We build goods-to-person picking systems for warehouses and fit bought-in robots into them. We need a low, battery-driven robot that drives under a storage rack, lifts it and carries it to a picker. It must be able to turn the rack to show another face, and to turn itself while the rack keeps its heading. Pickers then stop walking the aisles.

The warehouses are dry, dusty and indoors, and people sometimes enter the aisles. Printed codes on the floor and under the middle of each rack give position. We buy 1,000 robots a year, and our service staff repair them on site.

Our racks measure 1220 x 1020 mm. They stand on 50 mm square corner legs, with nothing between the legs below the rack's underside. The dock has two sprung contacts, one above the other, 36 mm apart and centred 128 mm above the floor. They reach 60 mm beyond the dock's face.

| Need | Target or limit |
|---|---|
| Payload | 1000 kg, centre within 120 mm of the robot's middle |
| Rack's underside | 305 mm above the floor |
| Clear width between legs | 920 mm |
| Lift | legs at least 25 mm off the floor, within 5 s |
| Turning on the spot | within a 1200 mm circle |
| Speed | 2 m/s empty, 1.6 m/s laden |
| Quarter turn of a laden rack | 3 s |
| Floor | slopes to 3%, steps to 5 mm taken rolling |
| Own mass | 200 kg at most |
| Work per charge | 8 h |
| Dock charging | up to 60 A |
| Safety | ISO 3691-4, people in the aisles |
| Cost, built and tested | €9,000 at most |

---

**Getting under the rack**

The rack sets the envelope. I make the body 830 wide, which leaves 45 mm a side between the legs, and 275 high, 30 mm under the rack. The plan is a circle of 1090 cut by two flats, so the robot turns within its own length. The inner corners of the legs lie 725 mm from the rack's middle, so it can also turn under a raised rack.

A stroke of 60 mm uses 30 to reach the rack and 30 to raise it. Both code readers need the vertical axis, one looking down and one up. That rules out a single central screw or ram.

**Lifting ten kilonewtons in a flat box**

The payload with the lift frame and disc is about 1040 kg, or 10.2 kN. I compare four synchronised screws with four cranks. The screws would fit, but four screws, nuts and thrust bearings and a belt drive should cost more than laser-cut cranks and links, and the €9,000 decides it.

Two cross shafts each carry two cranks of 35 mm throw, and tie rods keep the shafts in phase. The cranks swing 59 degrees each way from level: 2 x 35 x sin 59° = 60 mm. Level cranks need 10.2 kN x 0.035 m = 357 N m. A 100:1 reducer rated at 160 N m, with a 17 to 51 tooth pair, gives 160 x 3 x 0.9 = 432 N m. A 45 mm throw would need 459 N m and overload it. The full stroke takes 98 motor turns, so 4 s means about 1,475 rpm.

With the load 120 mm forward of the middle, a front link carries 2.55 + 9.81 x 0.12 / 0.21 / 2 = 5.4 kN. A diagonal offset and the frame's twist add to that, and I design for an estimated 7.6 kN, still to be tested. It acts 8 mm from the crank's face and bends a 16 mm pin with 152 MPa. The pins sit in reamed or bored seats, so no thread carries the load.

The links hold the lift frame level. Two 25 mm posts, each in one bush, keep it on the axis and take the turntable's reaction. The motor's spring brake holds the load without power.

**A table that turns without a cable**

An off-centre rack tips the table with 9.81 kN x 0.12 m = 1.18 kN m. A small centre bearing would block the camera, so I use a four-point slewing ring with a 268 mm bore. Its 126 teeth, a 21-tooth pinion and a 20:1 reducer give 2.39 x 120 x 0.9 = 258 N m. An evenly loaded rack has about 211 kg m² of inertia; off centre it has 225. A quarter turn then takes 2 x √(1.57 x 225 / 258) = 2.3 s, before friction. The upward camera hangs under the lift frame's plate and looks through a window in the disc, so no wire crosses the endless joint.

The disc is 780 across, with a 7 mm plate and 24 ribs, each 24 wide. Ribs 15 wide would see an estimated 139 MPa in an emergency stop, and 165 / 139 = 1.19 is too thin a margin for a casting under a tonne. The ribs grow wider, not deeper, as the turntable's pinion runs 3 mm below them. At 310 mm from the axis, the section modulus of a rib with its share of the plate rises from 0.67 to 0.91 cm³, and nearer the hub it gains more. That leaves 139 x 0.67 / 0.91 = 102 MPa, a margin of 1.6.

The disc holds about 5.0 litres of metal: 13.5 kg in aluminium or 36 kg in iron. Iron would bring the robot to 201 kg, over its limit, so it is A356. At 1,000 a year I sand-cast it, because a metal die this large is hard to pay back. Casting asks for draft, fillets, stock on the milled faces and chills beside the thick ribs.

**Keeping two wheels on the floor**

Two driven wheels on the middle line steer by their difference in speed. If they were fixed rigidly among four casters, a dip would unload them. Instead, each wheel shares a rocker with a rear caster, and the front casters share a pivoting beam. The frame rests on three pins. The rockers swing 2.5 degrees each way, which lets a tyre drop about 11 mm below the casters' line.

With a centred load each rocker pin carries about 3.4 kN. The wheel gets 3.4 x 115/315 from the lever, 84 N m / 0.315 m from the spring, and the drive's own weight: nearly 1.7 kN. At a grip of 0.5, the two wheels can push with 1.7 kN.

For the laden sums I use 1178 kg. A 3% slope takes 347 N and rolling at 2% takes 231 N, together 578 N. Each motor gives 2.39 x 16 x 0.95 = 36 N m, so two 200 mm wheels push with 726 N continuously. At 2 m/s the motors turn at 3,056 rpm, within their 3,600. The reducers carry the wheels on their own bearings, rated at 8 kN radial.

The nearest side of the pin triangle lies 160 mm from the axis. A load 120 mm off moves the common centre by 1000 x 120 / 1178 = 102 mm, which leaves 58. Hard braking can use that up; the buffers under rockers and beam then catch the frame. Whether they also keep a tall rack from going over must be tested in a laden emergency stop, with the load's greatest height from the buyer.

**Frame and skin at a thousand a year**

The frame is S355: a 4 mm floor, 6 mm rails and a 6 mm bulkhead, laser-cut with tabs and slots that locate them for welding. A cast chassis would need large patterns and more machining. Welding moves plates, so the bearing seats, the guide pads and the lift drive's pad are machined afterwards. Both gear centres are bored in one aluminium mount, with no weld between them.

The shell is 3 mm ABS, vacuum-formed on one raised tool and routed; an injection tool of this size would weigh on the price. The smaller end panels, with their pockets and bosses, do justify moulds.

**People, power and wires**

A safety scanner under the front hood sweeps 180 degrees at 160 mm height. The wheel brakes give 2 x 4 x 16 / 0.1 = 1280 N. With a fifth worn away, a 3% fall and 0.15 s of response, a laden stop from 1.6 m/s takes about 2.5 m, so the field reaches 3.2 m. A load 120 mm forward takes 0.4 kN of the 1.7 kN of grip, and braking takes more the higher the load, so that distance isn't shown until the grip left is worked out. A safety controller removes drive torque and brake supply and opens two contactors. There is no scanner behind. Reversing is only for docking, at 0.1 m/s, with a contact edge. But a turning rack swings its corners 795 mm from the axis, and people beside or behind it go unseen. More scanners on the robot would not cure that, as the rack's own legs would sweep through their fields. Racks must turn only where a fence keeps people out, and the buyer has to agree to that before release.

The 50.4 V, 40 Ah battery, drives, motors, reducers, slewing ring, casters and safety controller are bought. Power runs mostly along the right rail and signals along the left. Leads to the moving drives are tied on both sides of a free loop. The charging contacts sit in a rear recess, 46 mm in from the robot's rearmost point, within the dock's reach.

**Putting it together, and getting back in**

The welded frame receives the buffers and the downward camera, then the lift drive and cranks. The cross shafts are pushed in through the rails, then the lift frame is pinned on. Rockers and beam follow, then panels, electronics, battery, shell and disc. Six screws free the disc and four the shell. I leave out a hatch, so even a battery change starts with those ten screws. The lift motor and its reducer come out through a notch in the right rail.

**Check against the targets**

- Payload: to be tested. The lift has 12.3 kN for 10.2. In an emergency stop I estimate 102 MPa in the disc, against a yield of 165, and at worst 168 MPa at the lift lugs' welds. Both need a proof load, and a fatigue sum with the buyer's number of lifts.
- Rack height and width: met, 275 and 830 mm.
- Lift: time met by calculation, a full stroke in 4 s. The 30 mm leaves 5 for tilt and give at the legs under an off-centre load, still to be worked out.
- Turning circle: met, 1090 mm.
- Speeds: met by calculation.
- Quarter turn: met by calculation, 2.3 s before friction; 3 s needs 157 of the 258 N m.
- Slope: met by calculation, 726 N against 578.
- Steps: to be tested, rolling at 0.3 m/s or more. From rest, the two laden front casters need about 4.3 kN x 0.58 = 2.5 kN at a 5 mm step, more than the tyres can grip. So a laden robot stopped against a step can't drive straight on: that stays open until it has larger casters or a way to back off that the buyer agrees to.
- Mass: met by calculation, 178 kg from the pieces' volumes and the bought parts' masses.
- Eight hours: to be tested. 2.0 kWh allows 252 W on average, and the 24 V circuits can take 106 of it. Laden driving at 1.6 m/s takes 231 x 1.6 = 370 W, so the buyer's duty cycle must be worked out first.
- Dock: reach met; 60 A to be tested at the contacts. Lead and battery port are rated for it.
- Dust: to be tested, with both gear pairs unsealed and the grip of 0.5 still to be measured on the buyer's floor.
- ISO 3691-4: not met as long as racks can turn beside people, with the sides and rear unwatched; the rest is to be tested. The turntable shares its safe torque-off with the wheels; against a fault in an aisle it needs its own, and a safe check of the rack's heading.
- Cost: not costed; it needs quotes before release. The crank lift, laser-cut frame, sand-cast disc and formed shell serve it.

I hold the release of the model that follows until the fenced turning places are agreed, the open points above are settled and the rack has stayed upright in that stop.

design.py (build123d, millimetres) builds the pieces and their assembly, and ends with product, the parts list, where each made piece names the folder of its shop programs. Its other words: bodies: what moves as one, the first standing still; joins: how the copies of a body hold; joints: a tree, each at 0 in the pose drawn; stops: copies that meet at the end of a range; loops: pins that close a linkage; couples: gears, screws, belts and cables; rolls: how it runs on the floor; springs: their two ends; order: each copy with the way it comes from, and how far; show: about six seconds of the product at work; along: threaded on before the wire is fixed; carries: the load of its use; yearly: how many are made in a year; spec: the ratings, loads, sizes and flows of such a product; drives: what moves each axis; tools: tool points with their payload; harnesses: wires and cables with their ends, holds and runs, cut to length. Part 1 of 5:

FILE: design.py
"""Rack-lifting warehouse robot, 1000 kg: two driven wheels, a crank lift and a turntable. The front is +y."""
import functools
import math

from build123d import *


LENGTH, WIDTH, HEIGHT = 1090, 830, 275
CLEARANCE = 25  # under the floor plate and the skirt
STROKE = 60  # of the lift
PAYLOAD = 1000  # kg, with its centre within 120 of the axis; slopes to 3%; floor steps to 5, taken rolling

# Shell
SHELL_T, SHELL_R, SHELL_TOP, SHELL_DRAFT = 3, 535, 260, 3
CREASE_R, CORNER_R = 12, 60
LEDGE, LEDGE_Z, LEDGE_H, SKIRT_END = 3, 60, 9, 344  # the skirt stands proud of the flank
DOME = [(SHELL_TOP, 384, 386), (240, 432, 478), (220, 490, 560), (185, 560, 660)]  # height, half width, half length
HOOD_Z, HOOD_HALF = 239, 228  # raised brow over the laser
BEVEL_Z, BEVEL_R, BEVEL_LEAN = 209, 590, 42  # crescent-shaped bevel over the rear band
SLOT_TOP, SLOT_ANGLE, SLOT_R, SLOT_CUTTER, TRIM_R = 227, 20.6, 536, 50, 5
BAND_LOW, BAND_TOP, WING_TIP, WING_TOP = 68, 206, 232, 288  # black band, and its pointed wings on the flanks
FLANGE_Z, FLANGE_R, OPENING_R = 250, 364, 335  # sunk rim under the disc
SHELL_SCREW_X, SHELL_SCREW_Y = 243, 255

# End panels; angles count from the middle of the end, to the right as one faces it
PANEL_R, PANEL_HALF, PANEL_T, PANEL_LOW, PANEL_GAP, PANEL_DRAFT = 524, 404, 3, 30, 1.5, 1
PORT_W, PORT_H, PORT_Z, PORT_BACK = 100, 104, 128, 479
SENSOR_PORT_H, BROW_W = 44, 400  # the front panel rises into the hood, and has a lower port
SENSOR_PORT_Z = PORT_Z - (PORT_H - SENSOR_PORT_H) / 2
PORT_BOSSES = [[(x, z) for x in (-64, 64) for z in heights] for heights in ((95, 170), (84, 116))]  # rear, front
SCAN_Z, SCAN_H, SCAN_BACK, SCANNER_GAP = 160, 38, 470, 2  # the open groove that the laser sweeps through 180 degrees
POCKET_X, POCKET_W, POCKET_H, POCKET_ANGLE, POCKET_R = 300, 116, 72, 36, 505
STOP_AT, START_AT, RESET_AT = (22, 142), (-20, 153), (-47, 140)  # along the pocket's floor, height
FITTING_ANGLES, FITTING_Z = (-11, -17), (135, 114)  # heights: rear, front
EYE_ANGLES, EYE_Z = (18, -18), 84
FITTING_DEPTH = 28  # of buttons and sensors behind the panel
LIGHT_Z, LIGHT_H, LIGHT_ARM, LIGHT_T = 140, 120, 17, 2.4
LIGHT_ANGLE, LIGHT_TIP, LIGHT_BAR, LIGHT_END = 55, -230, -87, -24  # the C as seen along that angle
LIGHT_BOSS_X, LIGHT_BOSS_PITCH, LIGHT_BOARD_Y = 370, 60, 345
BUMPER_T, BUMPER_TOP, BUMPER_ANGLE = 14, 68, 49.5
EDGE_Z, EDGE_H, EDGE_ANGLE = 43, 16, 47.5
REBATE_R, REBATE_Z, REBATE_RISE = 514, 62, 8  # the panel steps back behind the bumper
EDGE_SEAT, GROOVE_DEPTH, GROOVE_WALL, BUMPER_WEB = 520, 5, 3, 2.5  # the edge stands 20 clear of the rail, in a foam cover; a laden stop from 0.1 m/s takes 14
LIP_T, LIP_H = 1.6, 1  # the edge's foot snaps in behind two lips, and peels out to free the rail's screws
TAB_ANGLES, TAB_W, TAB_H, BUMPER_SINK, EDGE_LEAD_ANGLE = (-45, -15, 15, 45), 28, 26, 11.6, 24

# Disc and pads
DISC_D, DISC_T, PAD_T, PAD_GAP, DISC_TURN = 780, 7, 4, 14, -54
OUTER_PADS, OUTER_PAD_R = 12, (283, 388)
INNER_PADS, INNER_PAD_R = 6, (96, 218)
WELL_R, WELL_STEP_R, WELL_STEP, WELL_DEPTH, WELL_T = 95, 83, 16, 33, 2.5
WELL_FLANGE_R, WELL_SCREW_R, WINDOW_D, WINDOW_T, WINDOW_SEAT = 113, 105, 112, 2, 0.8
WELL_SINK = 1  # its rim stays clear of the laden pads
DISC_Z = HEIGHT - PAD_T
DISC_HUB_R, DISC_HUB_H, DISC_SPIGOT, DISC_SINK = (153, 186), 28, 2.5, 9
DISC_BOSS_R, DISC_BOSS_H, DISC_BORE_R = 128, WELL_STEP, 98
DISC_RIBS, RIB_W, RIB_H, RIB_END, RIB_SLOPE = 24, 24, 25, 375, 6
HOME_R, HOME_Z, HOME_L = 119, 247, 50  # home switch and its target

# Welded frame
FLOOR_T, FLOOR_R, FLOOR_HALF, FLOOR_WINDOW = 4, 522, 400, (110, 76)
FLOOR_Z = CLEARANCE + FLOOR_T
PLATE_T, SLOT_PLAY = 6, 0.3  # rails and bulkheads
RAIL_X, RAIL_END, RAIL_TOP = 190, 420, 195  # inner face
RAIL_OUT = RAIL_X + PLATE_T
RAIL_TABS, TENON_W, TENON_H = (-330, 20, 390), 30, 3
RAIL_TIES, TIE_Z = (-300, -127, -55, 60, 160), 184  # holes for cable ties
MOTOR_WAY, MOTOR_WAY_R = 92, 30  # the lift's motor and reducer come out through this notch
BULKHEAD_Y, BULKHEAD_TOP, OUTRIGGER_TOP, BULKHEAD_WINDOW_Z, HALVING_Z = -232, 174, 88, 100, 58  # front face of the rear bulkhead
SILL_Y, SILL_W, SILL_H = -149, 25, 25  # it carries the rockers' lugs and the springs' feet
SILL_FRONT = SILL_Y + SILL_W / 2
WHEEL_SLOT, WHEEL_SLOT_X = (80, 172), 352  # wide enough to draw a wheel off its flange
TRAY_Z, TRAY_T, TRAY_Y, TRAY_HALF, TRAY_R = 168, 3, (272, 420), 332, 494
TRAY_TAB, TRAY_SCREW_X, TRAY_SCREWS = (24, 20), 210, (281, 408)
TIE_POST_AT, TIE_POST_W, TIE_POST_H = (-304, 174), 20, 158  # it holds the turntable's leads
BRACKET_T, BRACKET_W = 3, 30

# Wheels, rockers and caster beam
WHEEL_D, WHEEL_W, TRACK, TYRE_T = 200, 50, 680, 8
AXLE_Z = WHEEL_D / 2
RIM_BORE, WEB_Z, HUB_BORE, LIGHTENING_D, LIGHTENING_R = 166, (-5, 10), 32, 25, 59
OUTPUT_D, OUTPUT_FACE, OUTPUT_BOLTS, OUTPUT_BOLT_R = 63, 38, 8, 25  # ISO 9409-1 bolt circle 50
ROCKER_X, ROCKER_T, ROCKER_TOP, ROCKER_BELLY, ROCKER_HEEL = 300, 10, 160, 59, -228
ROCKER_TOE, ROCKER_SHOULDER, DOUBLER_FRONT, WELD_LAND = -347, -260, -165, 7
ROCKER_SWING = 2.5  # degrees each way: the tyre goes 11.5 above and below the casters' line
HUB_PILOT, HUB_FLANGE, HUB_BOLTS, HUB_BOLT_R = 90, 130, 6, 56  # wheel reducer
HUB_BOX, HUB_INPUT_BACK, HUB_INPUT_FACE, WHEEL_RATIO = 86, 53, 75, 16
PIVOT_Y, PIVOT_Z, PIN_D, PIN_L, PIN_HEAD, PIN_FLAT = -200, 90, 25, 90, 4, 8.5
BOSS_D, BOSS_L, BUSH_OD, BUSH_L, FORK_GAP, LUG_T = 38, 60, 28, 20, 64, 8
KEEPER_T, KEEPER_SLOT, KEEPER_OFFSET, KEEPER_PITCH = 4, 4.5, 24, 28
SPRING_X, SPRING_ARM = 277, 100  # ahead of the pivot; it presses the wheel down with 84 N m
SPRING_Y = PIVOT_Y + SPRING_ARM
SPRING_D, SPRING_WIRE, SPRING_COILS, SPRING_L, SPRING_FREE = 32, 5, 5, 60, 73  # 65 N/mm
SPRING_FOOT, EAR_W, EAR_Z, EAR_HOLE = (35, 54, 20), 42, 62, 17
SPRING_PIN_D, SPRING_PIN_L, SPRING_PIN_THREAD, CAP_D, CAP_T, CAP_NOSE_D = 12, 90, 10, 35, 7, 21  # ISO 7379 shoulder screw
BUFFER_D, BUFFER_BORE, BUFFER_H = 32, 12.5, 8
CASTER_X, CASTER_Y, CASTER_H, CASTER_D, CASTER_W, CASTER_TRAIL = 285, 315, 95, 75, 32, 25
CASTER_PLATE, CASTER_HOLES, CASTER_PLATE_T, CASTER_PAD_T, CASTER_WELL = (114, 102), (92, 67), 6, 10, 152  # the usual 4 x 4 1/2 inch plate
BEAM_W, BEAM_H, BEAM_WALL, BEAM_SWING = 40, 50, 4, 1
BEAM_BUFFER_D, BEAM_BUFFER_H, BEAM_GAP, BUFFER_SEAT_W, BUFFER_SEAT_T = 40, 12, 3.7, 42, 10  # the beam swings free until one caster stands 10 above the other
PAD_TOP = CASTER_H + CASTER_PAD_T
BEAM_Z = PAD_TOP + BEAM_H / 2
BUFFER_SEAT_Z = PAD_TOP - BEAM_GAP - BEAM_BUFFER_H - BUFFER_SEAT_T

# Servos: 80 flange, spigot 70, bolt circle 90, shaft 19
MOTOR_W, MOTOR_SPIGOT, MOTOR_BOLT_R, MOTOR_SHAFT, MOTOR_SHAFT_L = 80, 70, 45, 19, 35
MOTOR_FLANGE, STATOR_L, BRAKE_L, ENCODER_L, ENCODER_D, ENCODER_FLAT = 10, 90, 28, 28, 72, 37
GLANDS, GLAND_Y = {"motor": -12, "brake": 0, "encoder": 12}, 47
SPEED_SOCKET_R, SPEED_SOCKET_DIP = 42, 15  # M8, on a wheel encoder; it looks inboard and down, through the rail's window
# Lift and turntable reducers: pilot 80, bolt circle 100, shaft 20 with a DIN 6885 key of 6
REDUCER_W, REDUCER_PILOT, REDUCER_BOLT_R, REDUCER_SHAFT, KEY_W, KEY_TOP = 90, 80, 50, 20, 6, 12.8
REDUCER_FLANGE, LIFT_REDUCER_L, LIFT_RATIO, TURN_INPUT_BACK, TURN_INPUT_FACE, TURN_RATIO = 16, 96, 100, 55, 95, 20

# Lift
MODULE, BACKLASH, LIFT_PINION_TEETH, LIFT_GEAR_TEETH = 3, 0.15, 17, 51
THROW, TIE_ARM, LINK_L, LINK_Y, LINK_OFFSET = 35, 50, 105, 105, 27
SHAFT_Y, SHAFT_Z = (LINK_OFFSET - LINK_Y, LINK_OFFSET + LINK_Y), 112
HEX, HEX_PLAY, HEX_LEAD, NECK_D, SPACER_TUBE = 32, 0.08, 2, 30, (38, 42)
JOURNAL_D, BEARING_OD, BEARING_W, BEARING_X, SHAFT_FLOAT = 25, 52, 18, 183, 0.5  # spherical roller bearings 22205
CARTRIDGE_X, CARTRIDGE_D, CARTRIDGE_FLANGE, CARTRIDGE_FLANGE_T, CARTRIDGE_NOSE, CARTRIDGE_BOLT_R = 182, 62, 88, 5, 8, 37
CRANK_X, CRANK_T, CRANK_HUB_R, EYE_R, LINK_T, SET_SCREW_ANGLE = 133, 20, 27, 15, 15, 210
LINK_PIN_D, LINK_PIN_L, LINK_PIN_THREAD, LINK_BUSH_OD = 16, 30, 12, 18  # ISO 7379 shoulder screws
LINK_PIN_SEAT, LINK_PIN_HOLE = 14, 12.5  # so much of the shoulder sits in an H7 bore, which takes shear and bending off the thread
LINK_ROOM = LINK_PIN_L - LINK_PIN_SEAT
CRANK_PIN_HEAD, CRANK_PIN_SINK, CRANK_PIN_P6, CRANK_PIN_END, PULLER_THREAD = (20, 3), 21, 16.02, 3, 9  # pressed in from the crank's back, and drawn out that way
SHIM, CLIP_GROOVE, CLIP_D, CLIP_T, CLIP_PLAY = (16, 22, 1), 12, 23, 1.3, 0.1  # DIN 988 shim and DIN 6799 clip
GEAR_X, GEAR_W, GEAR_HUB_D, GEAR_HUB_L, GEAR_BUSH_OD = -104, 28, 45, 22, 50
STOP_PIN_D, STOP_PIN_L, STOP_PIN_R, OVERSWING = 16, 40, 56, 4  # the gear's pin meets the mount 4 degrees beyond each end of the stroke
STOP_PIN_N7 = 15.99  # the gear's hole, in which the m6 pin is a press fit
MOUNT_X, MOUNT_T, MOUNT_BOLT_Z = -74, 16, (46, 63, 161)
PAD_STOCK, MOUNT_PAD_T, GUIDE_PAD_T, GUIDE_LEDGE = 8, 5, 6, 6  # welded pads, before and after the frame is milled
MOUNT_BACK = BULKHEAD_Y + MOUNT_PAD_T
POST_X, POST_D, POST_L, POST_THREAD, POST_SINK = 163, 25, 141, 22, 22.4
SOCKET_D, SOCKET_BORE, SOCKET_L, SOCKET_SEAT = 38, 20, 30, 27
GUIDE_H, GUIDE_BOLTS, OVERTRAVEL, STOP_D, STOP_T = 40, (40, 20), 2, 37, 10
GUIDE_BUSH_L, GUIDE_BUSH_BORE = 30, 25.1  # one bush a post: the links keep the lift frame level
LIFT_Z, LIFT_T, SEAT_T, BRIDGE_W = 209, 10, 8, 56  # underside of the lift frame; its plate, and what is left under the slewing ring
LIFT_LUG_W, LIFT_RIB_T, LIFT_RIB_H, LIFT_RIB_NOTCH_R = 32, 8, 25, 8
GUIDE_Z = LIFT_Z - SOCKET_L - OVERTRAVEL - GUIDE_H
POST_FOOT = LIFT_Z - SOCKET_L + SOCKET_SEAT - POST_L
LIMIT_Z, LIMIT_SCREWS = (POST_FOOT - STOP_T, POST_FOOT + STROKE), (22, 32)  # the washer's edge reaches a proximity switch at each end of the stroke
SWING = math.degrees(math.asin(STROKE / 2 / THROW))  # each way from level
CRANK_ANGLE = 180 + SWING
LINK_LEAN = math.degrees(math.asin((LINK_OFFSET - THROW * math.cos(math.radians(SWING))) / LINK_L))
LINK_TOP = SHAFT_Z - STROKE / 2 + LINK_L * math.cos(math.radians(LINK_LEAN))
LIFT_MOTOR_Y = SHAFT_Y[0] - MODULE * (LIFT_PINION_TEETH + LIFT_GEAR_TEETH) / 2

# Turntable
RING_TEETH, TURN_PINION_TEETH, PINION_ANGLE, PINION_HUB = 126, 21, 70, 8
RING_H, RING_STEP, RING_RACE_R, RING_BORE_R = 22, 4, 160, 134
RING_BOLTS, RING_OUTER_BOLT_R, RING_INNER_BOLT_R = 12, 173, 146
RING_Z = LIFT_Z + SEAT_T
PINION_R = MODULE * (RING_TEETH + TURN_PINION_TEETH) / 2
PINION_X, PINION_Y = PINION_R * math.cos(math.radians(PINION_ANGLE)), PINION_R * math.sin(math.radians(PINION_ANGLE))

# Electrics
THIN_T, BOARD_T, BOARD_R, SPACER_H = 2, 1.6, 3, 6
BATTERY, BATTERY_Y, BATTERY_HOLES = (320, 166, 180), -335, (348, 110)
BATTERY_BOX, BATTERY_BOX_Z = (80, 26, 46), 152  # socket box on its back
DRIVE, DRIVE_X, DRIVE_Y, DRIVE_HOLES, DRIVE_SOCKET_Y = (44, 130, 172), 372, 175, 146, 46
DRIVE_SOCKETS = {"supply": 160, "bus": 62, "brake": 126, "encoder": 142, "motor": 158}  # heights on the drive
CONTACTOR_X, CONTACTOR_Y, CONTACTOR_H, CONTACTOR_HOLES, CONTACTOR_STUDS = 232, (332, 380), 52, 54, 20
RESISTOR, RESISTOR_AT, RESISTOR_HOLES = (18, 36, 14), (278, 364), 48  # precharge
SAFETY, SAFETY_AT, SAFETY_HOLES = (100, 70, 36), (-262, 346), 114  # safety controller
CONVERTER, CONVERTER_AT, CONVERTER_HOLES = (98, 50, 28), (-362, 160), (70, 58)
FUSE_Y, FUSE_Z, FUSE_HOLES = -345, 150, 92
SPLITTER_AT, SPLITTER_HOLES = (308, 320), 62
CAMERA_W, CAMERA_H, CAMERA_HOLES, LENS_D, CAMERA_Z, CAMERA_SPAN, CAMERA_FEET = 42, 24, 34, 16, 102, 82, (36, 110)
RING_LIGHT, RING_LIGHT_HOLE, LENS_HOLE = (96, 70), LENS_D + 4, LENS_D + 0.4
CONTROL_BOARD, CONTROL_HOLES, CONTROL_AT = (180, 116), (170, 106), (-88, 356)
PANEL_BOARD, PANEL_HOLES, PANEL_BOARD_AT = (104, 52), (94, 42), (126, -451)
LIGHT_BOARD = (30, 104)
COMPUTER, COMPUTER_AT, COMPUTER_HOLES = (110, 76, 42), (122, 368), (90, 88)
SCANNER_W, SCANNER_H, SCANNER_BODY_H, SCANNER_CAP, SCANNER_PLANE = 80, 95, 50, (76, 10), 67  # it hangs head down under the hood
SCANNER_Y, SCANNER_HOLES, FLAP_W, TRAY_BEND_R = 476, (56, 28), 100, 4  # its back is screwed to the tray's flap
SCANNER_TOP, SCANNER_BACK = SCAN_Z + SCANNER_PLANE, SCANNER_Y - SCANNER_W / 2
SENSOR_FLANGE, SENSOR_HOLES = (88, 36), (74, 22)  # infrared obstacle sensor
END_BRACKET_W, END_BRACKET_TOP, END_FEET, END_FOOT_Y = 146, (184, 126), 100, 495  # tops: rear, front
BLOCK, BLOCK_HOLES, CONTACT_PITCH, CONTACT_D, CONTACT_H, CONTACT_STUD = (76, 84, 12), (60, 68), 36, 20, 8, 32  # charging port

LEAD_IN = 0.8
FIT = 0.04  # off a shaft or pilot that runs or slips in an H7 bore
BUSH_PRESS = 0.06  # a wrapped bush is sold so much over its H7 bore
CLINCH_HOLE, CLINCH_BODY, STANDOFF_D, STANDOFF_L = {4: 5.4, 5: 6.4}, {4: 7.9, 5: 8.7}, 4.2, 10  # self-clinching nuts and M3 standoffs
CLEAR_HOLE = {3: 3.4, 4: 4.5, 5: 5.5, 6: 6.6, 8: 9, 10: 11}
ON = (Align.CENTER, Align.CENTER, Align.MIN)
UNDER = (Align.CENTER, Align.CENTER, Align.MAX)
SIDES = (1, -1)  # right, left
REAR, FRONT = 0, 1


def tan(angle):
    return math.tan(math.radians(angle))


def polar(radius, angle):
    return radius * math.cos(math.radians(angle)), radius * math.sin(math.radians(angle))


def circle_of(radius, count, start=0):
    return [polar(radius, start + 360 * k / count) for k in range(count)]


def corners(width, height, x=0, y=0):
    return [(x + i * width / 2, y + j * height / 2) for i in SIDES for j in SIDES]


def symmetric(half):
    return [(-u, v) for u, v in half[::-1]] + half


def facing(angle, radius, z, along=0):
    """A plane on the rear end that looks outward at that angle."""
    out, across = Vector(*polar(1, angle - 90)), Vector(*polar(1, angle))
    return Plane(out * radius + across * along + Vector(0, 0, z), across, out)


def holes(points, d):
    """Round holes as a sketch of their own, to be added or cut."""
    with BuildSketch(mode=Mode.PRIVATE) as pattern:
        with Locations(*points):
            Circle(d / 2)
    return pattern.sketch


def folded(points, t, radius=None):
    """Section of a bent sheet along its middle line; the inside radius is one thickness unless it is given."""
    with BuildSketch(mode=Mode.PRIVATE) as section:
        with BuildLine() as middle:
            FilletPolyline(*points, radius=(radius or t) + t / 2)
        trace(middle.line, t)
    return section.sketch


def teeth(count):
    """Involute spur teeth of 20 degrees, with a tooth on +x."""
    pitch = MODULE * count / 2
    base, root, tip = pitch * math.cos(math.radians(20)), pitch - 1.25 * MODULE, pitch + MODULE
    foot = max(base, root)

    def half(radius):
        press = math.acos(base / radius)
        return math.degrees((math.pi * MODULE / 2 - BACKLASH) / (2 * pitch) + tan(20) - math.radians(20) - math.tan(press) + press)

    flank = (foot, (foot + tip) / 2, tip)
    edges = []
    for k in range(count):
        a, step = 360 * k / count, 360 / count
        for s in SIDES:
            edges.append(Edge.make_three_point_arc(*(polar(r, a + s * half(r)) for r in flank)))
            if foot > root:
                edges.append(Edge.make_line(polar(root, a + s * half(foot)), polar(foot, a + s * half(foot))))
        edges.append(Edge.make_three_point_arc(*(polar(tip, a + s * half(tip)) for s in (-1, 0, 1))))
        edges.append(Edge.make_line(polar(root, a + half(foot)), polar(root, a + step - half(foot))))
    return Face(Wire(edges))


# ---------------------------------------------------------------- Skin
def plan(radius, half, corner):
    """A circle cut by two flats."""
    with BuildSketch(mode=Mode.PRIVATE) as outline:
        Circle(radius)
        Rectangle(2 * half, 2 * LENGTH, mode=Mode.INTERSECT)
        fillet(outline.vertices(), corner)
    return outline.sketch


@functools.cache
def shell_body(inset):
    """The shell's outer form, or with an inset the room inside it."""
    low, lean = CLEARANCE - 4 * inset, tan(SHELL_DRAFT)
    flank = lambda z: WIDTH / 2 - LEDGE - inset - (z - CLEARANCE) * lean
    nose = lambda z: SHELL_R - inset - (z - CLEARANCE) * lean
    with BuildPart(mode=Mode.PRIVATE) as hood:
        with BuildSketch(Plane.XZ):
            Polygon((0, 100), (560, 100), (560, HOOD_Z - 4 - inset), (360, 258 - inset), (0, 258 - inset), align=None)
        revolve(axis=Axis.Z)
        with BuildSketch(Plane.XZ.offset(-300)):
            with Locations((0, HOOD_Z)):
                Trapezoid(2 * (HOOD_HALF - 1.4 * inset + 60), 120, 45)
        extrude(amount=-300, mode=Mode.INTERSECT)
        fillet([e for e in hood.edges() if all((e @ t).Z > SLOT_TOP and abs((e @ t).X) > 100 for t in (0, 0.5, 1)) and abs((e @ 0 - e @ 1).Y) > 20], CREASE_R - inset)
    with BuildPart(mode=Mode.PRIVATE) as skirt:
        with BuildSketch(Plane.XZ) as section:
            knee = LEDGE_Z - inset / 5
            side = [(flank(low) + LEDGE, low), (flank(knee) + LEDGE, knee), (flank(knee + 2 * LEDGE_H) - LEDGE, knee + 2 * LEDGE_H), (flank(knee) - 60, knee + 80)]
            Polygon(*symmetric(side), align=None)
            fillet(section.vertices().group_by(Axis.Y)[1], 2 * CREASE_R - inset)
        extrude(amount=LENGTH / 2, both=True)
        with Locations((0, 0, low)):
            Cone(nose(low) + 12, nose(low + 200) + 12, 200, align=ON, mode=Mode.INTERSECT)
            Cone(nose(low) + 70, nose(low) - 130, 200, align=ON, mode=Mode.INTERSECT)
    with BuildPart(mode=Mode.PRIVATE) as recess:
        with Locations((0, 0, FLANGE_Z - inset)):
            Cone(FLANGE_R + 0.4 * inset, FLANGE_R + 20 + 0.4 * inset, 20, align=ON)
        fillet(recess.edges().group_by(Axis.Z)[0], 6 + inset)
    with BuildPart(mode=Mode.PRIVATE) as bevel:
        foot = BEVEL_R + 20 * tan(BEVEL_LEAN) - inset / math.cos(math.radians(BEVEL_LEAN))
        with Locations((0, BEVEL_R - SHELL_R + (BEVEL_Z - CLEARANCE) * lean, BEVEL_Z - 20)):
            Cylinder(foot + 10, 60, align=ON)
            Cone(foot, foot - 60 * tan(BEVEL_LEAN), 60, align=ON, mode=Mode.SUBTRACT)
    with BuildPart(mode=Mode.PRIVATE) as body:
        for z, half_width, half_length in DOME:
            with BuildSketch(Plane.XY.offset(z - 1.04 * inset)):
                Ellipse(half_width, half_length)
        loft()
        extrude(body.faces().sort_by(Axis.Z)[0], amount=DOME[-1][0])
        add(hood.part)
        with BuildSketch(Plane.XY.offset(low)):
            add(plan(nose(low), flank(low), CORNER_R + 10 - inset))
        extrude(amount=HEIGHT, taper=SHELL_DRAFT, mode=Mode.INTERSECT)
        on_wall = lambda p: abs(p.X) > flank(p.Z) - 0.1 or math.hypot(p.X, p.Y) > nose(p.Z) - 12
        fillet([e for e in body.edges() if min((e @ 0).Z, (e @ 1).Z) > BAND_TOP and on_wall(e @ 0.5)], CREASE_R - inset)
        add(bevel.part, mode=Mode.SUBTRACT)
        fillet(body.faces().filter_by(GeomType.CONE).filter_by(lambda face: face.center().Y < 0).sort_by(Axis.Z)[-1].edges(), CREASE_R - inset)
        add(skirt.part)
        add(recess.part, mode=Mode.SUBTRACT)
        fillet(body.edges().group_by(Axis.Z)[-1], CREASE_R - inset)
    return body.part


def band_cut():
    """Side view of the opening for one end panel and its bumper."""
    with BuildSketch(mode=Mode.PRIVATE) as cut:
        Polygon((SKIRT_END, 0), (600, 0), (600, BAND_TOP), (WING_TOP, BAND_TOP), (WING_TIP, BAND_LOW), (SKIRT_END, BAND_LOW), align=None)
        fillet(cut.vertices().filter_by(lambda v: v.X <= WING_TOP), TRIM_R)
    return cut.sketch


def make_shell():
    with BuildPart() as shell:
        add(shell_body(0))
        add(shell_body(SHELL_T), mode=Mode.SUBTRACT)
        with BuildSketch():
            Circle(OPENING_R)
            add(holes(corners(2 * SHELL_SCREW_X, 2 * SHELL_SCREW_Y), CLEAR_HOLE[6]))
        extrude(amount=HEIGHT, mode=Mode.SUBTRACT)
        with BuildSketch(Plane.YZ):
            add(band_cut())
            mirror(about=Plane.YZ)
        extrude(amount=WIDTH, both=True, mode=Mode.SUBTRACT)
        with BuildSketch(Plane.XY.offset(SLOT_TOP)):  # for the front panel's brow
            SlotArc(Edge.make_three_point_arc(*(polar(SLOT_R, 90 + s * SLOT_ANGLE) for s in (-1, 0, 1))), SLOT_CUTTER)
        extrude(amount=SLOT_TOP - BAND_TOP + 1, dir=(0, 0, -1), mode=Mode.SUBTRACT)
    return shell.part


def panel_plan(inset):
    with BuildSketch(mode=Mode.PRIVATE) as outline:
        Circle(PANEL_R - inset)
        side = [(PANEL_HALF - inset + (y + 310) * tan(PANEL_DRAFT), y) for y in (-600, -180)]
        Polygon(*symmetric(side), align=None, mode=Mode.INTERSECT)
        fillet(outline.vertices().filter_by(lambda v: v.Y < -300), CORNER_R - inset)
    return outline.sketch


@functools.cache
def panel_body(end, inset):
    """A panel's outer form with its pockets, or with an inset the room behind it; both panels are drawn at the rear."""
    knee = REBATE_Z + inset / 2
    with BuildPart(mode=Mode.PRIVATE) as pocket:
        with BuildSketch(Plane.XZ.offset(480)):
            with Locations((POCKET_X, LIGHT_Z)):
                RectangleRounded(POCKET_W + 4 + 2 * inset, POCKET_H + 4 + 2 * inset, 8 + inset)
        extrude(amount=-140, taper=2 * PANEL_DRAFT)
        split(bisect_by=facing(POCKET_ANGLE, POCKET_R - inset, 0))
    with BuildPart(mode=Mode.PRIVATE) as body:
        with BuildSketch(Plane.XY.offset(-20)):
            add(panel_plan(inset))
        extrude(amount=HEIGHT)
        add(pocket.part, mode=Mode.SUBTRACT)
        with BuildSketch(Plane.XZ):
            Polygon((REBATE_R - inset, -30), (LENGTH, -30), (LENGTH, knee + 2 * REBATE_RISE), (2 * PANEL_R - REBATE_R - inset, knee + 2 * REBATE_RISE), (REBATE_R - inset, knee), align=None)
        revolve(axis=Axis.Z, mode=Mode.SUBTRACT)
        with BuildSketch(Plane.XZ.offset(PANEL_R + 1)):  # the port
            with Locations((0, (PORT_Z, SENSOR_PORT_Z)[end])):
                RectangleRounded(PORT_W + 2 * inset, (PORT_H, SENSOR_PORT_H)[end] + 2 * inset, 6 + inset)
        extrude(amount=PORT_BACK - PANEL_R - 1, taper=2 * PANEL_DRAFT, mode=Mode.SUBTRACT)
        if end == FRONT:
            with BuildSketch(Plane.YZ) as groove:
                with Locations((inset - SCAN_BACK - 40, SCAN_Z)):
                    Trapezoid(SCAN_H + 2 * inset + 160 * tan(2 * PANEL_DRAFT), 80, 90 - 2 * PANEL_DRAFT, rotation=-90)
                fillet(groove.vertices().group_by(Axis.X)[-1], 2 + inset)
            extrude(amount=PANEL_HALF, both=True, mode=Mode.SUBTRACT)
    return body.part


def scanner_way():
    """Notches in the groove's roof and floor; they are open to the back, so that the panel slides on over the scanner."""
    half, front = SCANNER_W / 2 + SCANNER_GAP, -SCANNER_Y - SCANNER_W / 2 - SCANNER_GAP
    with BuildPart(mode=Mode.PRIVATE) as notches:
        for up, radius in ((1, 10), (-1, SCANNER_W / 2)):
            with BuildSketch(Plane.XY.offset(SCAN_Z)) as notch:
                Polygon(*symmetric([(half, front), (half + SCANNER_W * tan(PANEL_DRAFT), front + SCANNER_W)]), align=None)
                fillet(notch.vertices().group_by(Axis.Y)[0], radius)
            extrude(amount=SCAN_H / 2 + 3 * PANEL_T, dir=(0, 0, up))
    return notches.part


def panel_outline():
    """Side view of a panel, from its nose round the wing."""
    top, tip = BAND_TOP - PANEL_GAP, WING_TIP + 6
    return [(-540, top), (-WING_TOP - 3, top), (-tip, BAND_LOW + 10), (-tip, BAND_LOW + 3), (-tip - 30, BAND_LOW + 1), (-tip - 40, PANEL_LOW), (-540, PANEL_LOW)]


def panel_extent(end):
    """What lies within a panel's edges."""
    with BuildPart(mode=Mode.PRIVATE) as extent:
        with BuildSketch(Plane.YZ):
            Polygon(*panel_outline()[::-1], align=None)
        extrude(amount=WIDTH / 2, both=True)
        if end == FRONT:
            with BuildSketch(Plane.XZ.offset(WING_TOP)):
                with Locations((0, SLOT_TOP - PANEL_GAP)):
                    RectangleRounded(BROW_W, 40, 3, align=(Align.CENTER, Align.MAX))
            extrude(amount=SHELL_R - WING_TOP)
    return extent.part


@functools.cache
def panel_moulding(end):
    light_bosses = corners(2 * LIGHT_BOSS_X, LIGHT_BOSS_PITCH, 0, LIGHT_Z)
    with BuildPart(mode=Mode.PRIVATE) as bosses:
        for back, points, d in ((PORT_BACK, PORT_BOSSES[end], 9), (LIGHT_BOARD_Y, light_bosses, 6.5)):
            with Locations(Plane.XZ.offset(back)), Locations(*points):
                Cone(d / 2, d / 2 + 50 * tan(PANEL_DRAFT), 50, align=ON)
        Cylinder(PANEL_R - 1, 2 * HEIGHT, mode=Mode.INTERSECT)
    with BuildPart(mode=Mode.PRIVATE) as panel:
        add(panel_body(end, 0))
        add(panel_body(end, PANEL_T), mode=Mode.SUBTRACT)
        add(panel_extent(end), mode=Mode.INTERSECT)
        if end == FRONT:
            add(scanner_way(), mode=Mode.SUBTRACT)
        add(bosses.part)
        for back, points, d, depth in ((PORT_BACK, PORT_BOSSES[end], 3.4, 36), (LIGHT_BOARD_Y, light_bosses, 2.3, 20)):
            with Locations(Plane.XZ.offset(back)), Locations(*points):
                Cone(d / 2, d / 2 - depth * tan(0.6), depth, align=ON, mode=Mode.SUBTRACT)
        with BuildSketch(Plane.XZ.offset(460)):  # windows behind the lenses
            with Locations(*corners(2 * 317, LIGHT_H - LIGHT_ARM, 0, LIGHT_Z)):
                Rectangle(100, 10)
            with Locations(*[(s * 388, LIGHT_Z) for s in SIDES]):
                Rectangle(22, LIGHT_H - 12)
        extrude(amount=-140, taper=PANEL_DRAFT, mode=Mode.SUBTRACT)
    return panel.part


STOP_SEAT, START_SEAT, RESET_SEAT = (facing(POCKET_ANGLE, POCKET_R, z, along) for along, z in (STOP_AT, START_AT, RESET_AT))
FITTING_SEATS = [[facing(a, PANEL_R, z) for a in FITTING_ANGLES] for z in FITTING_Z]
EYE_SEATS = [facing(a, PANEL_R, EYE_Z) for a in EYE_ANGLES]
PANEL_DRILLING = [[  # 22.3 and 16.2: IEC 60947-5-1 mounting holes
    *[(seat, 22.3) for seat in (STOP_SEAT, START_SEAT, *fittings)], (RESET_SEAT, 16.2), *[(seat, 12.2) for seat in EYE_SEATS],
    *[(facing(a, REBATE_R, EDGE_Z), CLEAR_HOLE[6]) for a in (*TAB_ANGLES, EDGE_LEAD_ANGLE)]] for fittings in FITTING_SEATS]


def drilled_panel(end):
    with BuildPart() as panel:
        add(panel_moulding(end))
        for seat, d in PANEL_DRILLING[end]:
            with Locations(seat):
                Cylinder(d / 2, 3 * PANEL_T, mode=Mode.SUBTRACT)
    return panel.part


def make_end_panel():
    return drilled_panel(REAR)


def make_front_panel():
    return drilled_panel(FRONT)


def lens_band(outside, inside):
    """A layer all round the panel's plan; the lens is drawn about its own middle height."""
    with BuildPart(mode=Mode.PRIVATE) as band:
        with BuildSketch():
            add(panel_plan(-outside))
            add(panel_plan(-inside), mode=Mode.SUBTRACT)
        extrude(amount=LIGHT_H, both=True)
    return band.part


def make_corner_lens():
    view = facing(LIGHT_ANGLE, 400, 0)
    with BuildPart(mode=Mode.PRIVATE) as ribs:  # they locate it in the panel's slots
        with BuildSketch(view):
            with Locations(*[(-158, s * (LIGHT_H - LIGHT_ARM) / 2) for s in SIDES]):
                Rectangle(96, 2)
        extrude(amount=200)
        add(lens_band(1, -2), mode=Mode.INTERSECT)
    with BuildPart() as lens:
        with BuildSketch(view) as c:
            top, inner = LIGHT_H / 2, LIGHT_H / 2 - LIGHT_ARM
            upper = [(LIGHT_END, top), (LIGHT_TIP, top), (LIGHT_TIP + 10, inner), (LIGHT_BAR, inner)]
            Polygon(*upper, *[(u, -v) for u, v in upper[::-1]], align=None)
            fillet(c.vertices().group_by(Axis.X)[-1], 14)
            fillet(c.vertices().filter_by(lambda v: abs(v.X - LIGHT_BAR) < 1), 7)
            fillet(c.vertices().filter_by(lambda v: v.X < LIGHT_TIP + 11), 2)
        extrude(amount=200)
        add(lens_band(LIGHT_T, 0), mode=Mode.INTERSECT)
        add(ribs.part)
    return lens.part


BUMPER_BACK = REBATE_R + 0.2
WEB_FACE, GROOVE_FACE, GROOVE_LOW = BUMPER_BACK + BUMPER_WEB, EDGE_SEAT + GROOVE_DEPTH, EDGE_Z - EDGE_H / 2 - 0.2


def about_edge(lower):
    """Points under the contact edge's middle, and their likes above it."""
    return lower + [(r, 2 * EDGE_Z - z) for r, z in lower[::-1]]


def bumper_section():
    """Radius and height of each corner of the extruded rail; its lower lip runs down over the floor plate's edge."""
    face, lip, low, top = GROOVE_FACE, GROOVE_FACE - LIP_T, GROOVE_LOW, REBATE_Z - 1
    under, over = low - GROOVE_WALL, 2 * EDGE_Z - low + GROOVE_WALL
    groove = about_edge([(face, low + LIP_H), (lip, low + LIP_H), (lip, low), (EDGE_SEAT, low)])
    return [(BUMPER_BACK, under), (lip, under), (lip, CLEARANCE), (face, CLEARANCE), *groove, (face, over), (WEB_FACE, over), (WEB_FACE, top), (BUMPER_BACK, top)]


def swept(section, angle):
    """A section of radii and heights, swept that far each way round the rear end."""
    with BuildPart(mode=Mode.PRIVATE) as arc:
        with BuildSketch(Plane.XZ.rotated((0, 0, -90 - angle))):
            Polygon(*section, align=None)
        revolve(axis=Axis.Z, revolution_arc=2 * angle)
    return arc.part


def cover_back():
    """The side of the foam cover that lies on the rail, from the bottom up."""
    over = 2 * EDGE_Z - GROOVE_LOW + GROOVE_WALL
    return [(GROOVE_FACE, CLEARANCE), (GROOVE_FACE, over + 0.2), (WEB_FACE, over + 0.5), (WEB_FACE, REBATE_Z + 1), (PANEL_R - 1, BUMPER_TOP)]


def make_bumper_cover():
    """Soft skinned foam, which gives way with the contact edge that looks through its slot."""
    face = PANEL_R + BUMPER_T
    front = [(face - 3, CLEARANCE + 0.6), (face, CLEARANCE + 3), (face, BUMPER_TOP - 7), (face - 2, BUMPER_TOP - 3), (face - 7, BUMPER_TOP - 0.3)]
    with BuildPart() as cover:
        add(swept(front + cover_back()[::-1], BUMPER_ANGLE))
        add(swept(about_edge([(EDGE_SEAT, GROOVE_LOW), (face + 2, GROOVE_LOW - 0.7)]), EDGE_ANGLE + 0.1), mode=Mode.SUBTRACT)
    return cover.part


def make_bumper_rail():
    with BuildPart() as rail:
        with BuildSketch(Plane.XZ.rotated((0, 0, -90 - BUMPER_ANGLE))):
            Polygon(*bumper_section(), align=None)
        revolve(axis=Axis.Z, revolution_arc=2 * BUMPER_ANGLE)
        for angle in TAB_ANGLES:
            with Locations(facing(angle, EDGE_SEAT + 1, EDGE_Z)):
                Cylinder(CLEAR_HOLE[5] / 2, BUMPER_T, align=UNDER, mode=Mode.SUBTRACT)
                Cone(BUMPER_SINK / 2 - 4, BUMPER_SINK / 2 + 1, 5, align=UNDER, mode=Mode.SUBTRACT)
        with Locations(facing(EDGE_LEAD_ANGLE, EDGE_SEAT, EDGE_Z)):
            Hole(CLEAR_HOLE[6] / 2, 8)
    return rail.part


def make_contact_edge():
    with BuildPart() as edge:
        with BuildSketch(Plane.XZ.rotated((0, 0, -90 - EDGE_ANGLE))) as profile:
            with Locations((EDGE_SEAT, EDGE_Z)):
                Rectangle(LENGTH / 2 - EDGE_SEAT, EDGE_H, align=(Align.MIN, Align.CENTER))
            fillet(profile.vertices().group_by(Axis.X)[-1], 6)
            chamfer(profile.vertices().group_by(Axis.X)[0], 1.5)
            with Locations(*[(GROOVE_FACE - LIP_T / 2, EDGE_Z + s * EDGE_H / 2) for s in SIDES]):
                Rectangle(LIP_T + 0.2, 2 * LIP_H, mode=Mode.SUBTRACT)
        revolve(axis=Axis.Z, revolution_arc=2 * EDGE_ANGLE)
    return edge.part


def disc_casting(stock):
    """The ribbed disc, with its top at z = 0 and that stock on the faces that are milled. Ribs and hub have draft."""
    inner, outer = DISC_HUB_R
    hub, boss, lean = DISC_HUB_H + DISC_SPIGOT + stock, DISC_BOSS_H + stock, tan(3)
    with BuildPart(mode=Mode.PRIVATE) as rib:
        with BuildSketch(Plane.YZ.offset(outer - 10)):
            Polygon(*symmetric([(RIB_W / 2 - 1, -RIB_H), (RIB_W / 2, -DISC_T - 2), (RIB_W / 2 + 4, 2 - DISC_T)]), align=None)
        extrude(amount=RIB_END - outer + 10)
        split(bisect_by=Plane((RIB_END, 0, 1 - DISC_T), z_dir=(-tan(RIB_SLOPE), 0, 1)))
    with BuildPart(mode=Mode.PRIVATE) as disc:
        with BuildSketch(Plane.XZ) as half:
            Polygon((DISC_BORE_R - 2 * stock, stock), (DISC_BORE_R - stock, -boss), (DISC_BOSS_R - (boss - DISC_T) * lean, -boss), (DISC_BOSS_R, -DISC_T),
                    (inner, -DISC_T), (inner + (hub - DISC_T) * lean, -hub), (outer - (hub - DISC_T) * lean, -hub), (outer, -DISC_T),
                    (DISC_D / 2 - DISC_T * lean, -DISC_T), (DISC_D / 2 + stock * lean, stock), align=None)
            fillet(half.vertices().filter_by(lambda v: abs(v.Y + DISC_T) < 0.1), 3)
        revolve(axis=Axis.Z)
        with PolarLocations(0, DISC_RIBS, 180 / DISC_RIBS):
            add(rib.part)
    return disc.part


RING_OUTER_BOLTS, WELL_SCREWS = circle_of(RING_OUTER_BOLT_R, RING_BOLTS), circle_of(WELL_SCREW_R, 4, 45)
DISC_BOLTS = circle_of(RING_OUTER_BOLT_R, INNER_PADS)  # sunk in the gaps between the pads, where a key reaches them
SPIGOT_R, SINK_D = RING_RACE_R - 0.1, 14
HOME_TARGET = polar(HOME_R, -90)  # over the switch when the disc's pad gaps lie square to the body


def make_disc():
    with BuildPart() as disc:
        add(disc_casting(0))
        with BuildSketch(Plane.XY.offset(-DISC_HUB_H)):  # seat and spigot for the slewing ring
            Circle(DISC_HUB_R[1] + 2)
            Circle(SPIGOT_R, mode=Mode.SUBTRACT)
        extrude(amount=-DISC_SPIGOT, mode=Mode.SUBTRACT)
        with Locations(*DISC_BOLTS):
            CounterBoreHole(CLEAR_HOLE[8] / 2, SINK_D / 2, DISC_SINK)
        with Locations(*WELL_SCREWS):
            Hole(4 / 2)
        with Locations(HOME_TARGET):
            Hole(6 / 2)
    return disc.part


def sector(radii, count):
    with BuildSketch(mode=Mode.PRIVATE) as pad:
        Circle(radii[1])
        Circle(radii[0], mode=Mode.SUBTRACT)
        with Locations((0, PAD_GAP / 2 / math.sin(math.pi / count))):
            Polygon((0, 0), polar(DISC_D, 90 - 180 / count), polar(DISC_D, 90 + 180 / count), align=None, mode=Mode.INTERSECT)
        fillet(pad.vertices(), 2)
    return pad.sketch


def make_outer_pad():
    with BuildPart() as pad:
        extrude(sector(OUTER_PAD_R, OUTER_PADS), PAD_T)
    return pad.part


def make_inner_pad():
    with BuildPart() as pad:
        extrude(sector(INNER_PAD_R, INNER_PADS), PAD_T)
    return pad.part


def well_faces():
    """The well's upper side and its underside, each from the flange inward; the flange seats under the disc."""
    t, mouth = WELL_T, WINDOW_D / 2 - 6
    upper = [(WELL_FLANGE_R, -WELL_STEP), (WELL_R + t - 0.1, -WELL_STEP), (WELL_R + 2, -WELL_SINK), (WELL_R, -WELL_SINK), (WELL_R - 0.5, -WELL_STEP), (WELL_STEP_R, -WELL_STEP), (WELL_STEP_R - 1, -WELL_DEPTH),
             (WINDOW_D / 2 + 1.5, -WELL_DEPTH), (WINDOW_D / 2 + 1, -WELL_DEPTH - WINDOW_SEAT), (mouth, -WELL_DEPTH - WINDOW_SEAT)]
    under = [(WELL_FLANGE_R, -WELL_STEP - t), (WELL_STEP_R + t, -WELL_STEP - t), (WELL_STEP_R + t - 1, -WELL_DEPTH - t), (mouth, -WELL_DEPTH - t)]
    return upper, under


def make_camera_well():
    upper, under = well_faces()
    with BuildPart() as well:
        with BuildSketch(Plane.XZ):
            Polygon(*upper, *under[::-1], align=None)
        revolve(axis=Axis.Z)
        with Locations(*WELL_SCREWS):
            Hole(4.8 / 2)
    return well.part


def make_camera_window():
    with BuildPart() as window:
        Cylinder(WINDOW_D / 2, WINDOW_T, align=ON)
    return window.part


# ---------------------------------------------------------------- Welded frame
CASTERS = corners(2 * CASTER_X, 2 * CASTER_Y)
PIVOT_X = ROCKER_X + ROCKER_T / 2
LUG_X = [s * PIVOT_X + x for s in SIDES for x in (s * (FORK_GAP + LUG_T) / 2, -s * (FORK_GAP + LUG_T) / 2)]  # middles: outer, inner
CHEEK_Y = (CASTER_Y - FORK_GAP / 2, CASTER_Y + FORK_GAP / 2 + PLATE_T)  # front faces
TAB_R = REBATE_R - PANEL_T - 0.2
ENDS = (Location(), Rot(0, 0, 180))  # rear, front
FLOOR_TAPS = {"camera bridge": (4, corners(*CAMERA_FEET))}  # what is screwed to the floor plate: thread, places
FLOOR_STUDS = {  # what stands on studs or standoffs, clinched in flush from below: hole, places
    "battery": (6, corners(*BATTERY_HOLES, 0, BATTERY_Y)),
    "drive": (5, corners(2 * (DRIVE_X + 10), DRIVE_HOLES, 0, DRIVE_Y)),
    "end bracket": (5, corners(END_FEET, 2 * END_FOOT_Y)),
    "panel board": (STANDOFF_D, [(s * x, s * y) for s in SIDES for x, y in corners(*PANEL_HOLES, *PANEL_BOARD_AT)]),
}
FLOOR_HOLES = FLOOR_TAPS | FLOOR_STUDS


def make_floor_plate():
    with BuildPart() as floor:
        with BuildSketch():
            add(plan(FLOOR_R, FLOOR_HALF, CORNER_R))
            RectangleRounded(WIDTH - 10, 2 * WING_TIP, 8)  # it steadies the skirt
            RectangleRounded(*FLOOR_WINDOW, 12, mode=Mode.SUBTRACT)
            add(holes(CASTERS, CASTER_WELL), mode=Mode.SUBTRACT)
            for s in SIDES:
                with Locations((s * WHEEL_SLOT_X, 0)):
                    RectangleRounded(*WHEEL_SLOT, 6, mode=Mode.SUBTRACT)
                with Locations((s * ROCKER_X, 0)):
                    RectangleRounded(32, 90, 6, mode=Mode.SUBTRACT)
                with Locations(*[(s * (RAIL_X + PLATE_T / 2), y) for y in RAIL_TABS]):
                    Rectangle(PLATE_T + SLOT_PLAY, TENON_W + SLOT_PLAY, mode=Mode.SUBTRACT)
            with Locations((0, BATTERY_Y)):  # the battery tray closes it
                RectangleRounded(BATTERY[0] - 50, BATTERY[1] - 46, 20, mode=Mode.SUBTRACT)
            for d, points in FLOOR_HOLES.values():
                add(holes(points, d), mode=Mode.SUBTRACT)
        extrude(amount=FLOOR_T)
    return floor.part


CARTRIDGE_BOLTS = circle_of(CARTRIDGE_BOLT_R, 4, 45)
GUIDE_HOLES = corners(*GUIDE_BOLTS, 0, GUIDE_Z + GUIDE_H / 2)
LIMIT_HOLES = [(y, z) for z in LIMIT_Z for y in LIMIT_SCREWS]
FUSE_SCREWS = [(FUSE_Y + s * FUSE_HOLES / 2, FUSE_Z) for s in SIDES]
CONVERTER_SCREWS = corners(*CONVERTER_HOLES, *CONVERTER_AT)
RAIL_TAPS = {3: LIMIT_HOLES, 4: CONVERTER_SCREWS, 5: FUSE_SCREWS, 6: [(y + u, SHAFT_Z + v) for y in SHAFT_Y for u, v in CARTRIDGE_BOLTS]}
CHEEK_TAPS = [(s * KEEPER_PITCH / 2, BEAM_Z - KEEPER_OFFSET) for s in SIDES]
LUG_TAPS = [(PIVOT_Y + KEEPER_OFFSET, PIVOT_Z + s * KEEPER_PITCH / 2) for s in SIDES]


def sill_notch():
    with BuildSketch(mode=Mode.PRIVATE) as notch:
        with Locations((SILL_Y, FLOOR_Z)):
            Rectangle(SILL_W + SLOT_PLAY, 2 * SILL_H + SLOT_PLAY)
    return notch.sketch

def make_rail():
    """Drawn in the robot's y and z."""
    back, front = CHEEK_Y[0] + 8, CHEEK_Y[1] - PLATE_T - 8
    with BuildPart() as rail:
        with BuildSketch() as side:
            Polygon((-RAIL_END, FLOOR_Z), (RAIL_END, FLOOR_Z), (RAIL_END, TRAY_Z), (front, TRAY_Z), (front, BUFFER_SEAT_Z), (back, BUFFER_SEAT_Z),
                    (back, TRAY_Z), (TRAY_Y[0] - 4, TRAY_Z), (TRAY_Y[0] - 4, RAIL_TOP), (-RAIL_END, RAIL_TOP), align=None)
            fillet(side.vertices().filter_by(lambda v: v.Y > FLOOR_Z + 1), 2)
            with Locations(*[(y, FLOOR_Z) for y in RAIL_TABS]):
                Rectangle(TENON_W, 2 * TENON_H)
            with Locations((BULKHEAD_Y - PLATE_T / 2, 0)):
                Rectangle(PLATE_T + SLOT_PLAY, 2 * HALVING_Z + SLOT_PLAY, mode=Mode.SUBTRACT)
            add(sill_notch(), mode=Mode.SUBTRACT)
            for y, z, w, h in ((-335, 88, 130, 70), (66, 88, 44, 76), (66, 156, 52, 26), (220, 94, 76, 92), (PINION_Y, RAIL_TOP, 56, 56)):
                with Locations((y, z)):  # lightening windows and cable ways
                    RectangleRounded(w, h, 10, mode=Mode.SUBTRACT)
            with Locations((LIFT_MOTOR_Y, SHAFT_Z - MOTOR_WAY / 2)):
                RectangleRounded(MOTOR_WAY, RAIL_TOP, MOTOR_WAY_R, align=(Align.CENTER, Align.MIN), mode=Mode.SUBTRACT)
            with Locations(*[(y, TIE_Z) for y in RAIL_TIES]):
                Circle(PLATE_T / 2, mode=Mode.SUBTRACT)
            with Locations((CASTER_Y, BUFFER_SEAT_Z)):  # room for the tap under the buffer's seat
                SlotOverall(24, 12, rotation=90, mode=Mode.SUBTRACT)
            with Locations(*[(s * LINK_Y, LINK_TOP + 14) for s in SIDES]):  # the upper link pins go in here
                SlotOverall(56, 28, rotation=90, mode=Mode.SUBTRACT)
            for d, points in (*RAIL_TAPS.items(), (CLEAR_HOLE[8], GUIDE_HOLES), (CARTRIDGE_D, [(y, SHAFT_Z) for y in SHAFT_Y])):
                add(holes(points, d), mode=Mode.SUBTRACT)
        extrude(amount=PLATE_T)
    return rail.part


def make_bulkhead():
    """Drawn in the robot's x and z; its low ends carry the rockers' lugs."""
    end = LUG_X[0] + 16
    with BuildPart() as bulkhead:
        with BuildSketch() as face:
            half = [(end, FLOOR_Z), (end, OUTRIGGER_TOP), (280, OUTRIGGER_TOP), (RAIL_OUT + 12, BULKHEAD_TOP)]
            Polygon(*symmetric(half), align=None)
            fillet(face.vertices().filter_by(lambda v: v.Y > FLOOR_Z + 1), 5)
            with Locations(*[(s * (RAIL_X + PLATE_T / 2), BULKHEAD_TOP) for s in SIDES]):
                Rectangle(PLATE_T + SLOT_PLAY, 2 * (BULKHEAD_TOP - HALVING_Z), mode=Mode.SUBTRACT)
            for x, w in ((-133, 66), (66, 196)):
                with Locations((x, BULKHEAD_WINDOW_Z)):
                    RectangleRounded(w, 84, 16, mode=Mode.SUBTRACT)
            add(holes([(MOUNT_X + MOUNT_T / 2, z) for z in MOUNT_BOLT_Z], CLEAR_HOLE[8]), mode=Mode.SUBTRACT)
        extrude(amount=PLATE_T)
    return bulkhead.part


def make_beam_cheek():
    """Drawn in the robot's x and z; two of them fork the caster beam."""
    with BuildPart() as cheek:
        with BuildSketch():
            with Locations((0, FLOOR_Z)):
                Rectangle(2 * RAIL_X, TRAY_Z - FLOOR_Z, align=(Align.CENTER, Align.MIN))
            with Locations(*[(s * 108, 96) for s in SIDES]):
                RectangleRounded(120, 90, 20, mode=Mode.SUBTRACT)
            add(holes([(0, BEAM_Z)], PIN_D), mode=Mode.SUBTRACT)
            add(holes(CHEEK_TAPS, 6), mode=Mode.SUBTRACT)
        extrude(amount=PLATE_T)
    return cheek.part


def make_sill():
    with BuildPart() as sill:
        Box(2 * (LUG_X[0] + 16), SILL_W, SILL_H)
    return sill.part


def make_pivot_lug():
    """Drawn in the robot's y and z."""
    with BuildPart() as lug:
        with BuildSketch() as side:
            Polygon((BULKHEAD_Y, FLOOR_Z), (SILL_FRONT, FLOOR_Z), (SILL_FRONT, PIVOT_Z - 20), (PIVOT_Y + 36, PIVOT_Z + 26), (BULKHEAD_Y, PIVOT_Z + 26), align=None)
            fillet(side.vertices().group_by(Axis.Y)[-1], 20)
            add(sill_notch(), mode=Mode.SUBTRACT)
            add(holes([(PIVOT_Y, PIVOT_Z)], PIN_D), mode=Mode.SUBTRACT)
            add(holes(LUG_TAPS, 6), mode=Mode.SUBTRACT)
        extrude(amount=LUG_T)
    return lug.part


def make_bumper_tab():
    with BuildPart() as tab:
        with BuildSketch() as face:
            Rectangle(TAB_W, TAB_H, align=(Align.CENTER, Align.MIN))
            fillet(face.vertices().group_by(Axis.Y)[-1], 5)
            add(holes([(0, EDGE_Z - FLOOR_Z)], 5), mode=Mode.SUBTRACT)
        extrude(amount=PLATE_T)
    return tab.part


FOOT_CENTRE = SILL_FRONT + SPRING_FOOT[1] / 2 - SPRING_Y


def make_spring_foot():
    """It butts against the sill; the origin is under the spring."""
    with BuildPart() as block:
        with Locations((0, FOOT_CENTRE)):
            Box(*SPRING_FOOT, align=ON)
        Hole(SPRING_PIN_THREAD / 2)
    return block.part


def make_buffer_seat():
    """It lies in the rail's notch, under the caster beam."""
    with BuildPart() as seat:
        with BuildSketch():
            RectangleRounded(BUFFER_SEAT_W, BUFFER_SEAT_W, 10)
        extrude(amount=BUFFER_SEAT_T)
        Hole(8 / 2)
    return seat.part


TRAY_TAB_HOLE = (TRAY_SCREW_X - RAIL_OUT, 0)


def make_tray_tab():
    """x = 0 lies on the rail's outer face."""
    with BuildPart() as tab:
        with BuildSketch() as top:
            Rectangle(*TRAY_TAB, align=(Align.MIN, Align.CENTER))
            fillet(top.vertices().group_by(Axis.X)[-1], 5)
            add(holes([TRAY_TAB_HOLE], 5), mode=Mode.SUBTRACT)
        extrude(amount=PLATE_T)
    return tab.part


def make_tie_post():
    with BuildPart() as post:
        with BuildSketch() as face:
            Rectangle(TIE_POST_W, TIE_POST_H, align=(Align.CENTER, Align.MIN))
            fillet(face.vertices().group_by(Axis.Y)[-1], 4)
            with Locations((0, TIE_POST_H - 12)):
                SlotOverall(9, FLOOR_T, mode=Mode.SUBTRACT)
        extrude(amount=FLOOR_T)
    return post.part


BRACKET_REACH = SHELL_SCREW_X - RAIL_OUT
BRACKET_FOLD = [(BRACKET_T / 2, -70), (BRACKET_T / 2, -BRACKET_T / 2), (BRACKET_REACH + 10, -BRACKET_T / 2)]


def make_shell_bracket():
    """Its origin lies on the rail's outer face, level with the underside of the shell's rim."""
    with BuildPart() as bracket:
        with BuildSketch(Plane.XZ):
            add(folded(BRACKET_FOLD, BRACKET_T))
        extrude(amount=BRACKET_W / 2, both=True)
        with Locations((BRACKET_REACH, 0)):
            Hole(CLINCH_HOLE[5] / 2)
    return bracket.part


# ---------------------------------------------------------------- Running gear
HUB_BOLT_PLACES = circle_of(HUB_BOLT_R, HUB_BOLTS)


def rocker_arm(front, land):
    """The arm from that y back over the pivot to the foot on the caster's pad, less that land along its top."""
    top = ROCKER_TOP - land
    with BuildSketch(mode=Mode.PRIVATE) as arm:
        Polygon((front, ROCKER_BELLY), (front, top), (ROCKER_SHOULDER, top), (ROCKER_TOE + land, PAD_TOP + 12 - land / 2), (ROCKER_TOE + land, PAD_TOP), (ROCKER_HEEL, PAD_TOP), (ROCKER_HEEL, ROCKER_BELLY), align=None)
        fillet(arm.vertices().filter_by(lambda v: abs(v.X - ROCKER_HEEL) < 1 or land and abs(v.X - front) < 1), 14)
        add(holes([(PIVOT_Y, PIVOT_Z)], BOSS_D + SLOT_PLAY), mode=Mode.SUBTRACT)
    return arm.sketch


def make_rocker():
    """Drawn in the robot's y and z: a ring for the reducer, and the arm."""
    with BuildPart() as rocker:
        with BuildSketch():
            add(rocker_arm(0, 0))
            with Locations((0, AXLE_Z)):
                Circle(HUB_FLANGE / 2 + 4)
                Circle(HUB_PILOT / 2, mode=Mode.SUBTRACT)
                with Locations(*HUB_BOLT_PLACES):
                    Circle(CLEAR_HOLE[8] / 2, mode=Mode.SUBTRACT)
        extrude(amount=ROCKER_T)
    return rocker.part


def make_rocker_doubler():
    """Welded all round to the rocker's inner face, to the boss and to the pad, it takes the twist of the swivelling caster."""
    with BuildPart() as doubler:
        with BuildSketch():
            add(rocker_arm(DOUBLER_FRONT, WELD_LAND))
        extrude(amount=ROCKER_T)
    return doubler.part


def make_rocker_ear():
    """The spring's lower seat; its +x edge is welded to the rocker."""
    with BuildPart() as ear:
        with BuildSketch():
            Circle(EAR_W / 2)
            Rectangle(ROCKER_X - SPRING_X, EAR_W, align=(Align.MIN, Align.CENTER))
            Circle(EAR_HOLE / 2, mode=Mode.SUBTRACT)
        extrude(amount=ROCKER_T)
    return ear.part


def make_rocker_spring():
    return make_ring(SPRING_D - 2 * SPRING_WIRE, SPRING_D, SPRING_L)


CAP_NOSE_L, CAP_BORE = SPRING_L - (SPRING_ARM + CAP_NOSE_D / 2) * tan(ROCKER_SWING), SPRING_PIN_D + 0.2


def make_spring_cap():
    """z = 0 lies on the spring; the nose guides it, and stops the rocker's rise."""
    with BuildPart() as cap:
        Cylinder(CAP_D / 2, CAP_T, align=ON)
        Cylinder(CAP_NOSE_D / 2, CAP_NOSE_L, align=UNDER)
        chamfer(cap.edges().group_by(Axis.Z)[0] + cap.edges().group_by(Axis.Z)[-1], LEAD_IN / 2)
        Hole(CAP_BORE / 2)
    return cap.part


def make_caster_pad():
    with BuildPart() as pad:
        with BuildSketch():
            RectangleRounded(CASTER_PLATE[0] + 2, CASTER_PLATE[1], 12)
            add(holes(corners(*CASTER_HOLES), 8), mode=Mode.SUBTRACT)
        extrude(amount=CASTER_PAD_T)
    return pad.part


def make_pivot_boss():
    with BuildPart() as boss:
        Cylinder(BOSS_D / 2, BOSS_L)
        Hole(BUSH_OD / 2)
        chamfer(boss.edges().filter_by(GeomType.CIRCLE), LEAD_IN)
    return boss.part


def make_caster_beam():
    """Rectangular tube with mitred ends."""
    with BuildPart() as beam:
        with BuildSketch(Plane.YZ):
            RectangleRounded(BEAM_W, BEAM_H, BEAM_WALL + 1)
            RectangleRounded(BEAM_W - 2 * BEAM_WALL, BEAM_H - 2 * BEAM_WALL, 1, mode=Mode.SUBTRACT)
        extrude(amount=CASTER_X + BEAM_H, both=True)
        for s in SIDES:
            split(bisect_by=Plane((s * CASTER_X, 0, 0), z_dir=(-s, 0, -1)))
        with Locations(Plane.XZ):
            Hole((BOSS_D + SLOT_PLAY) / 2)
    return beam.part
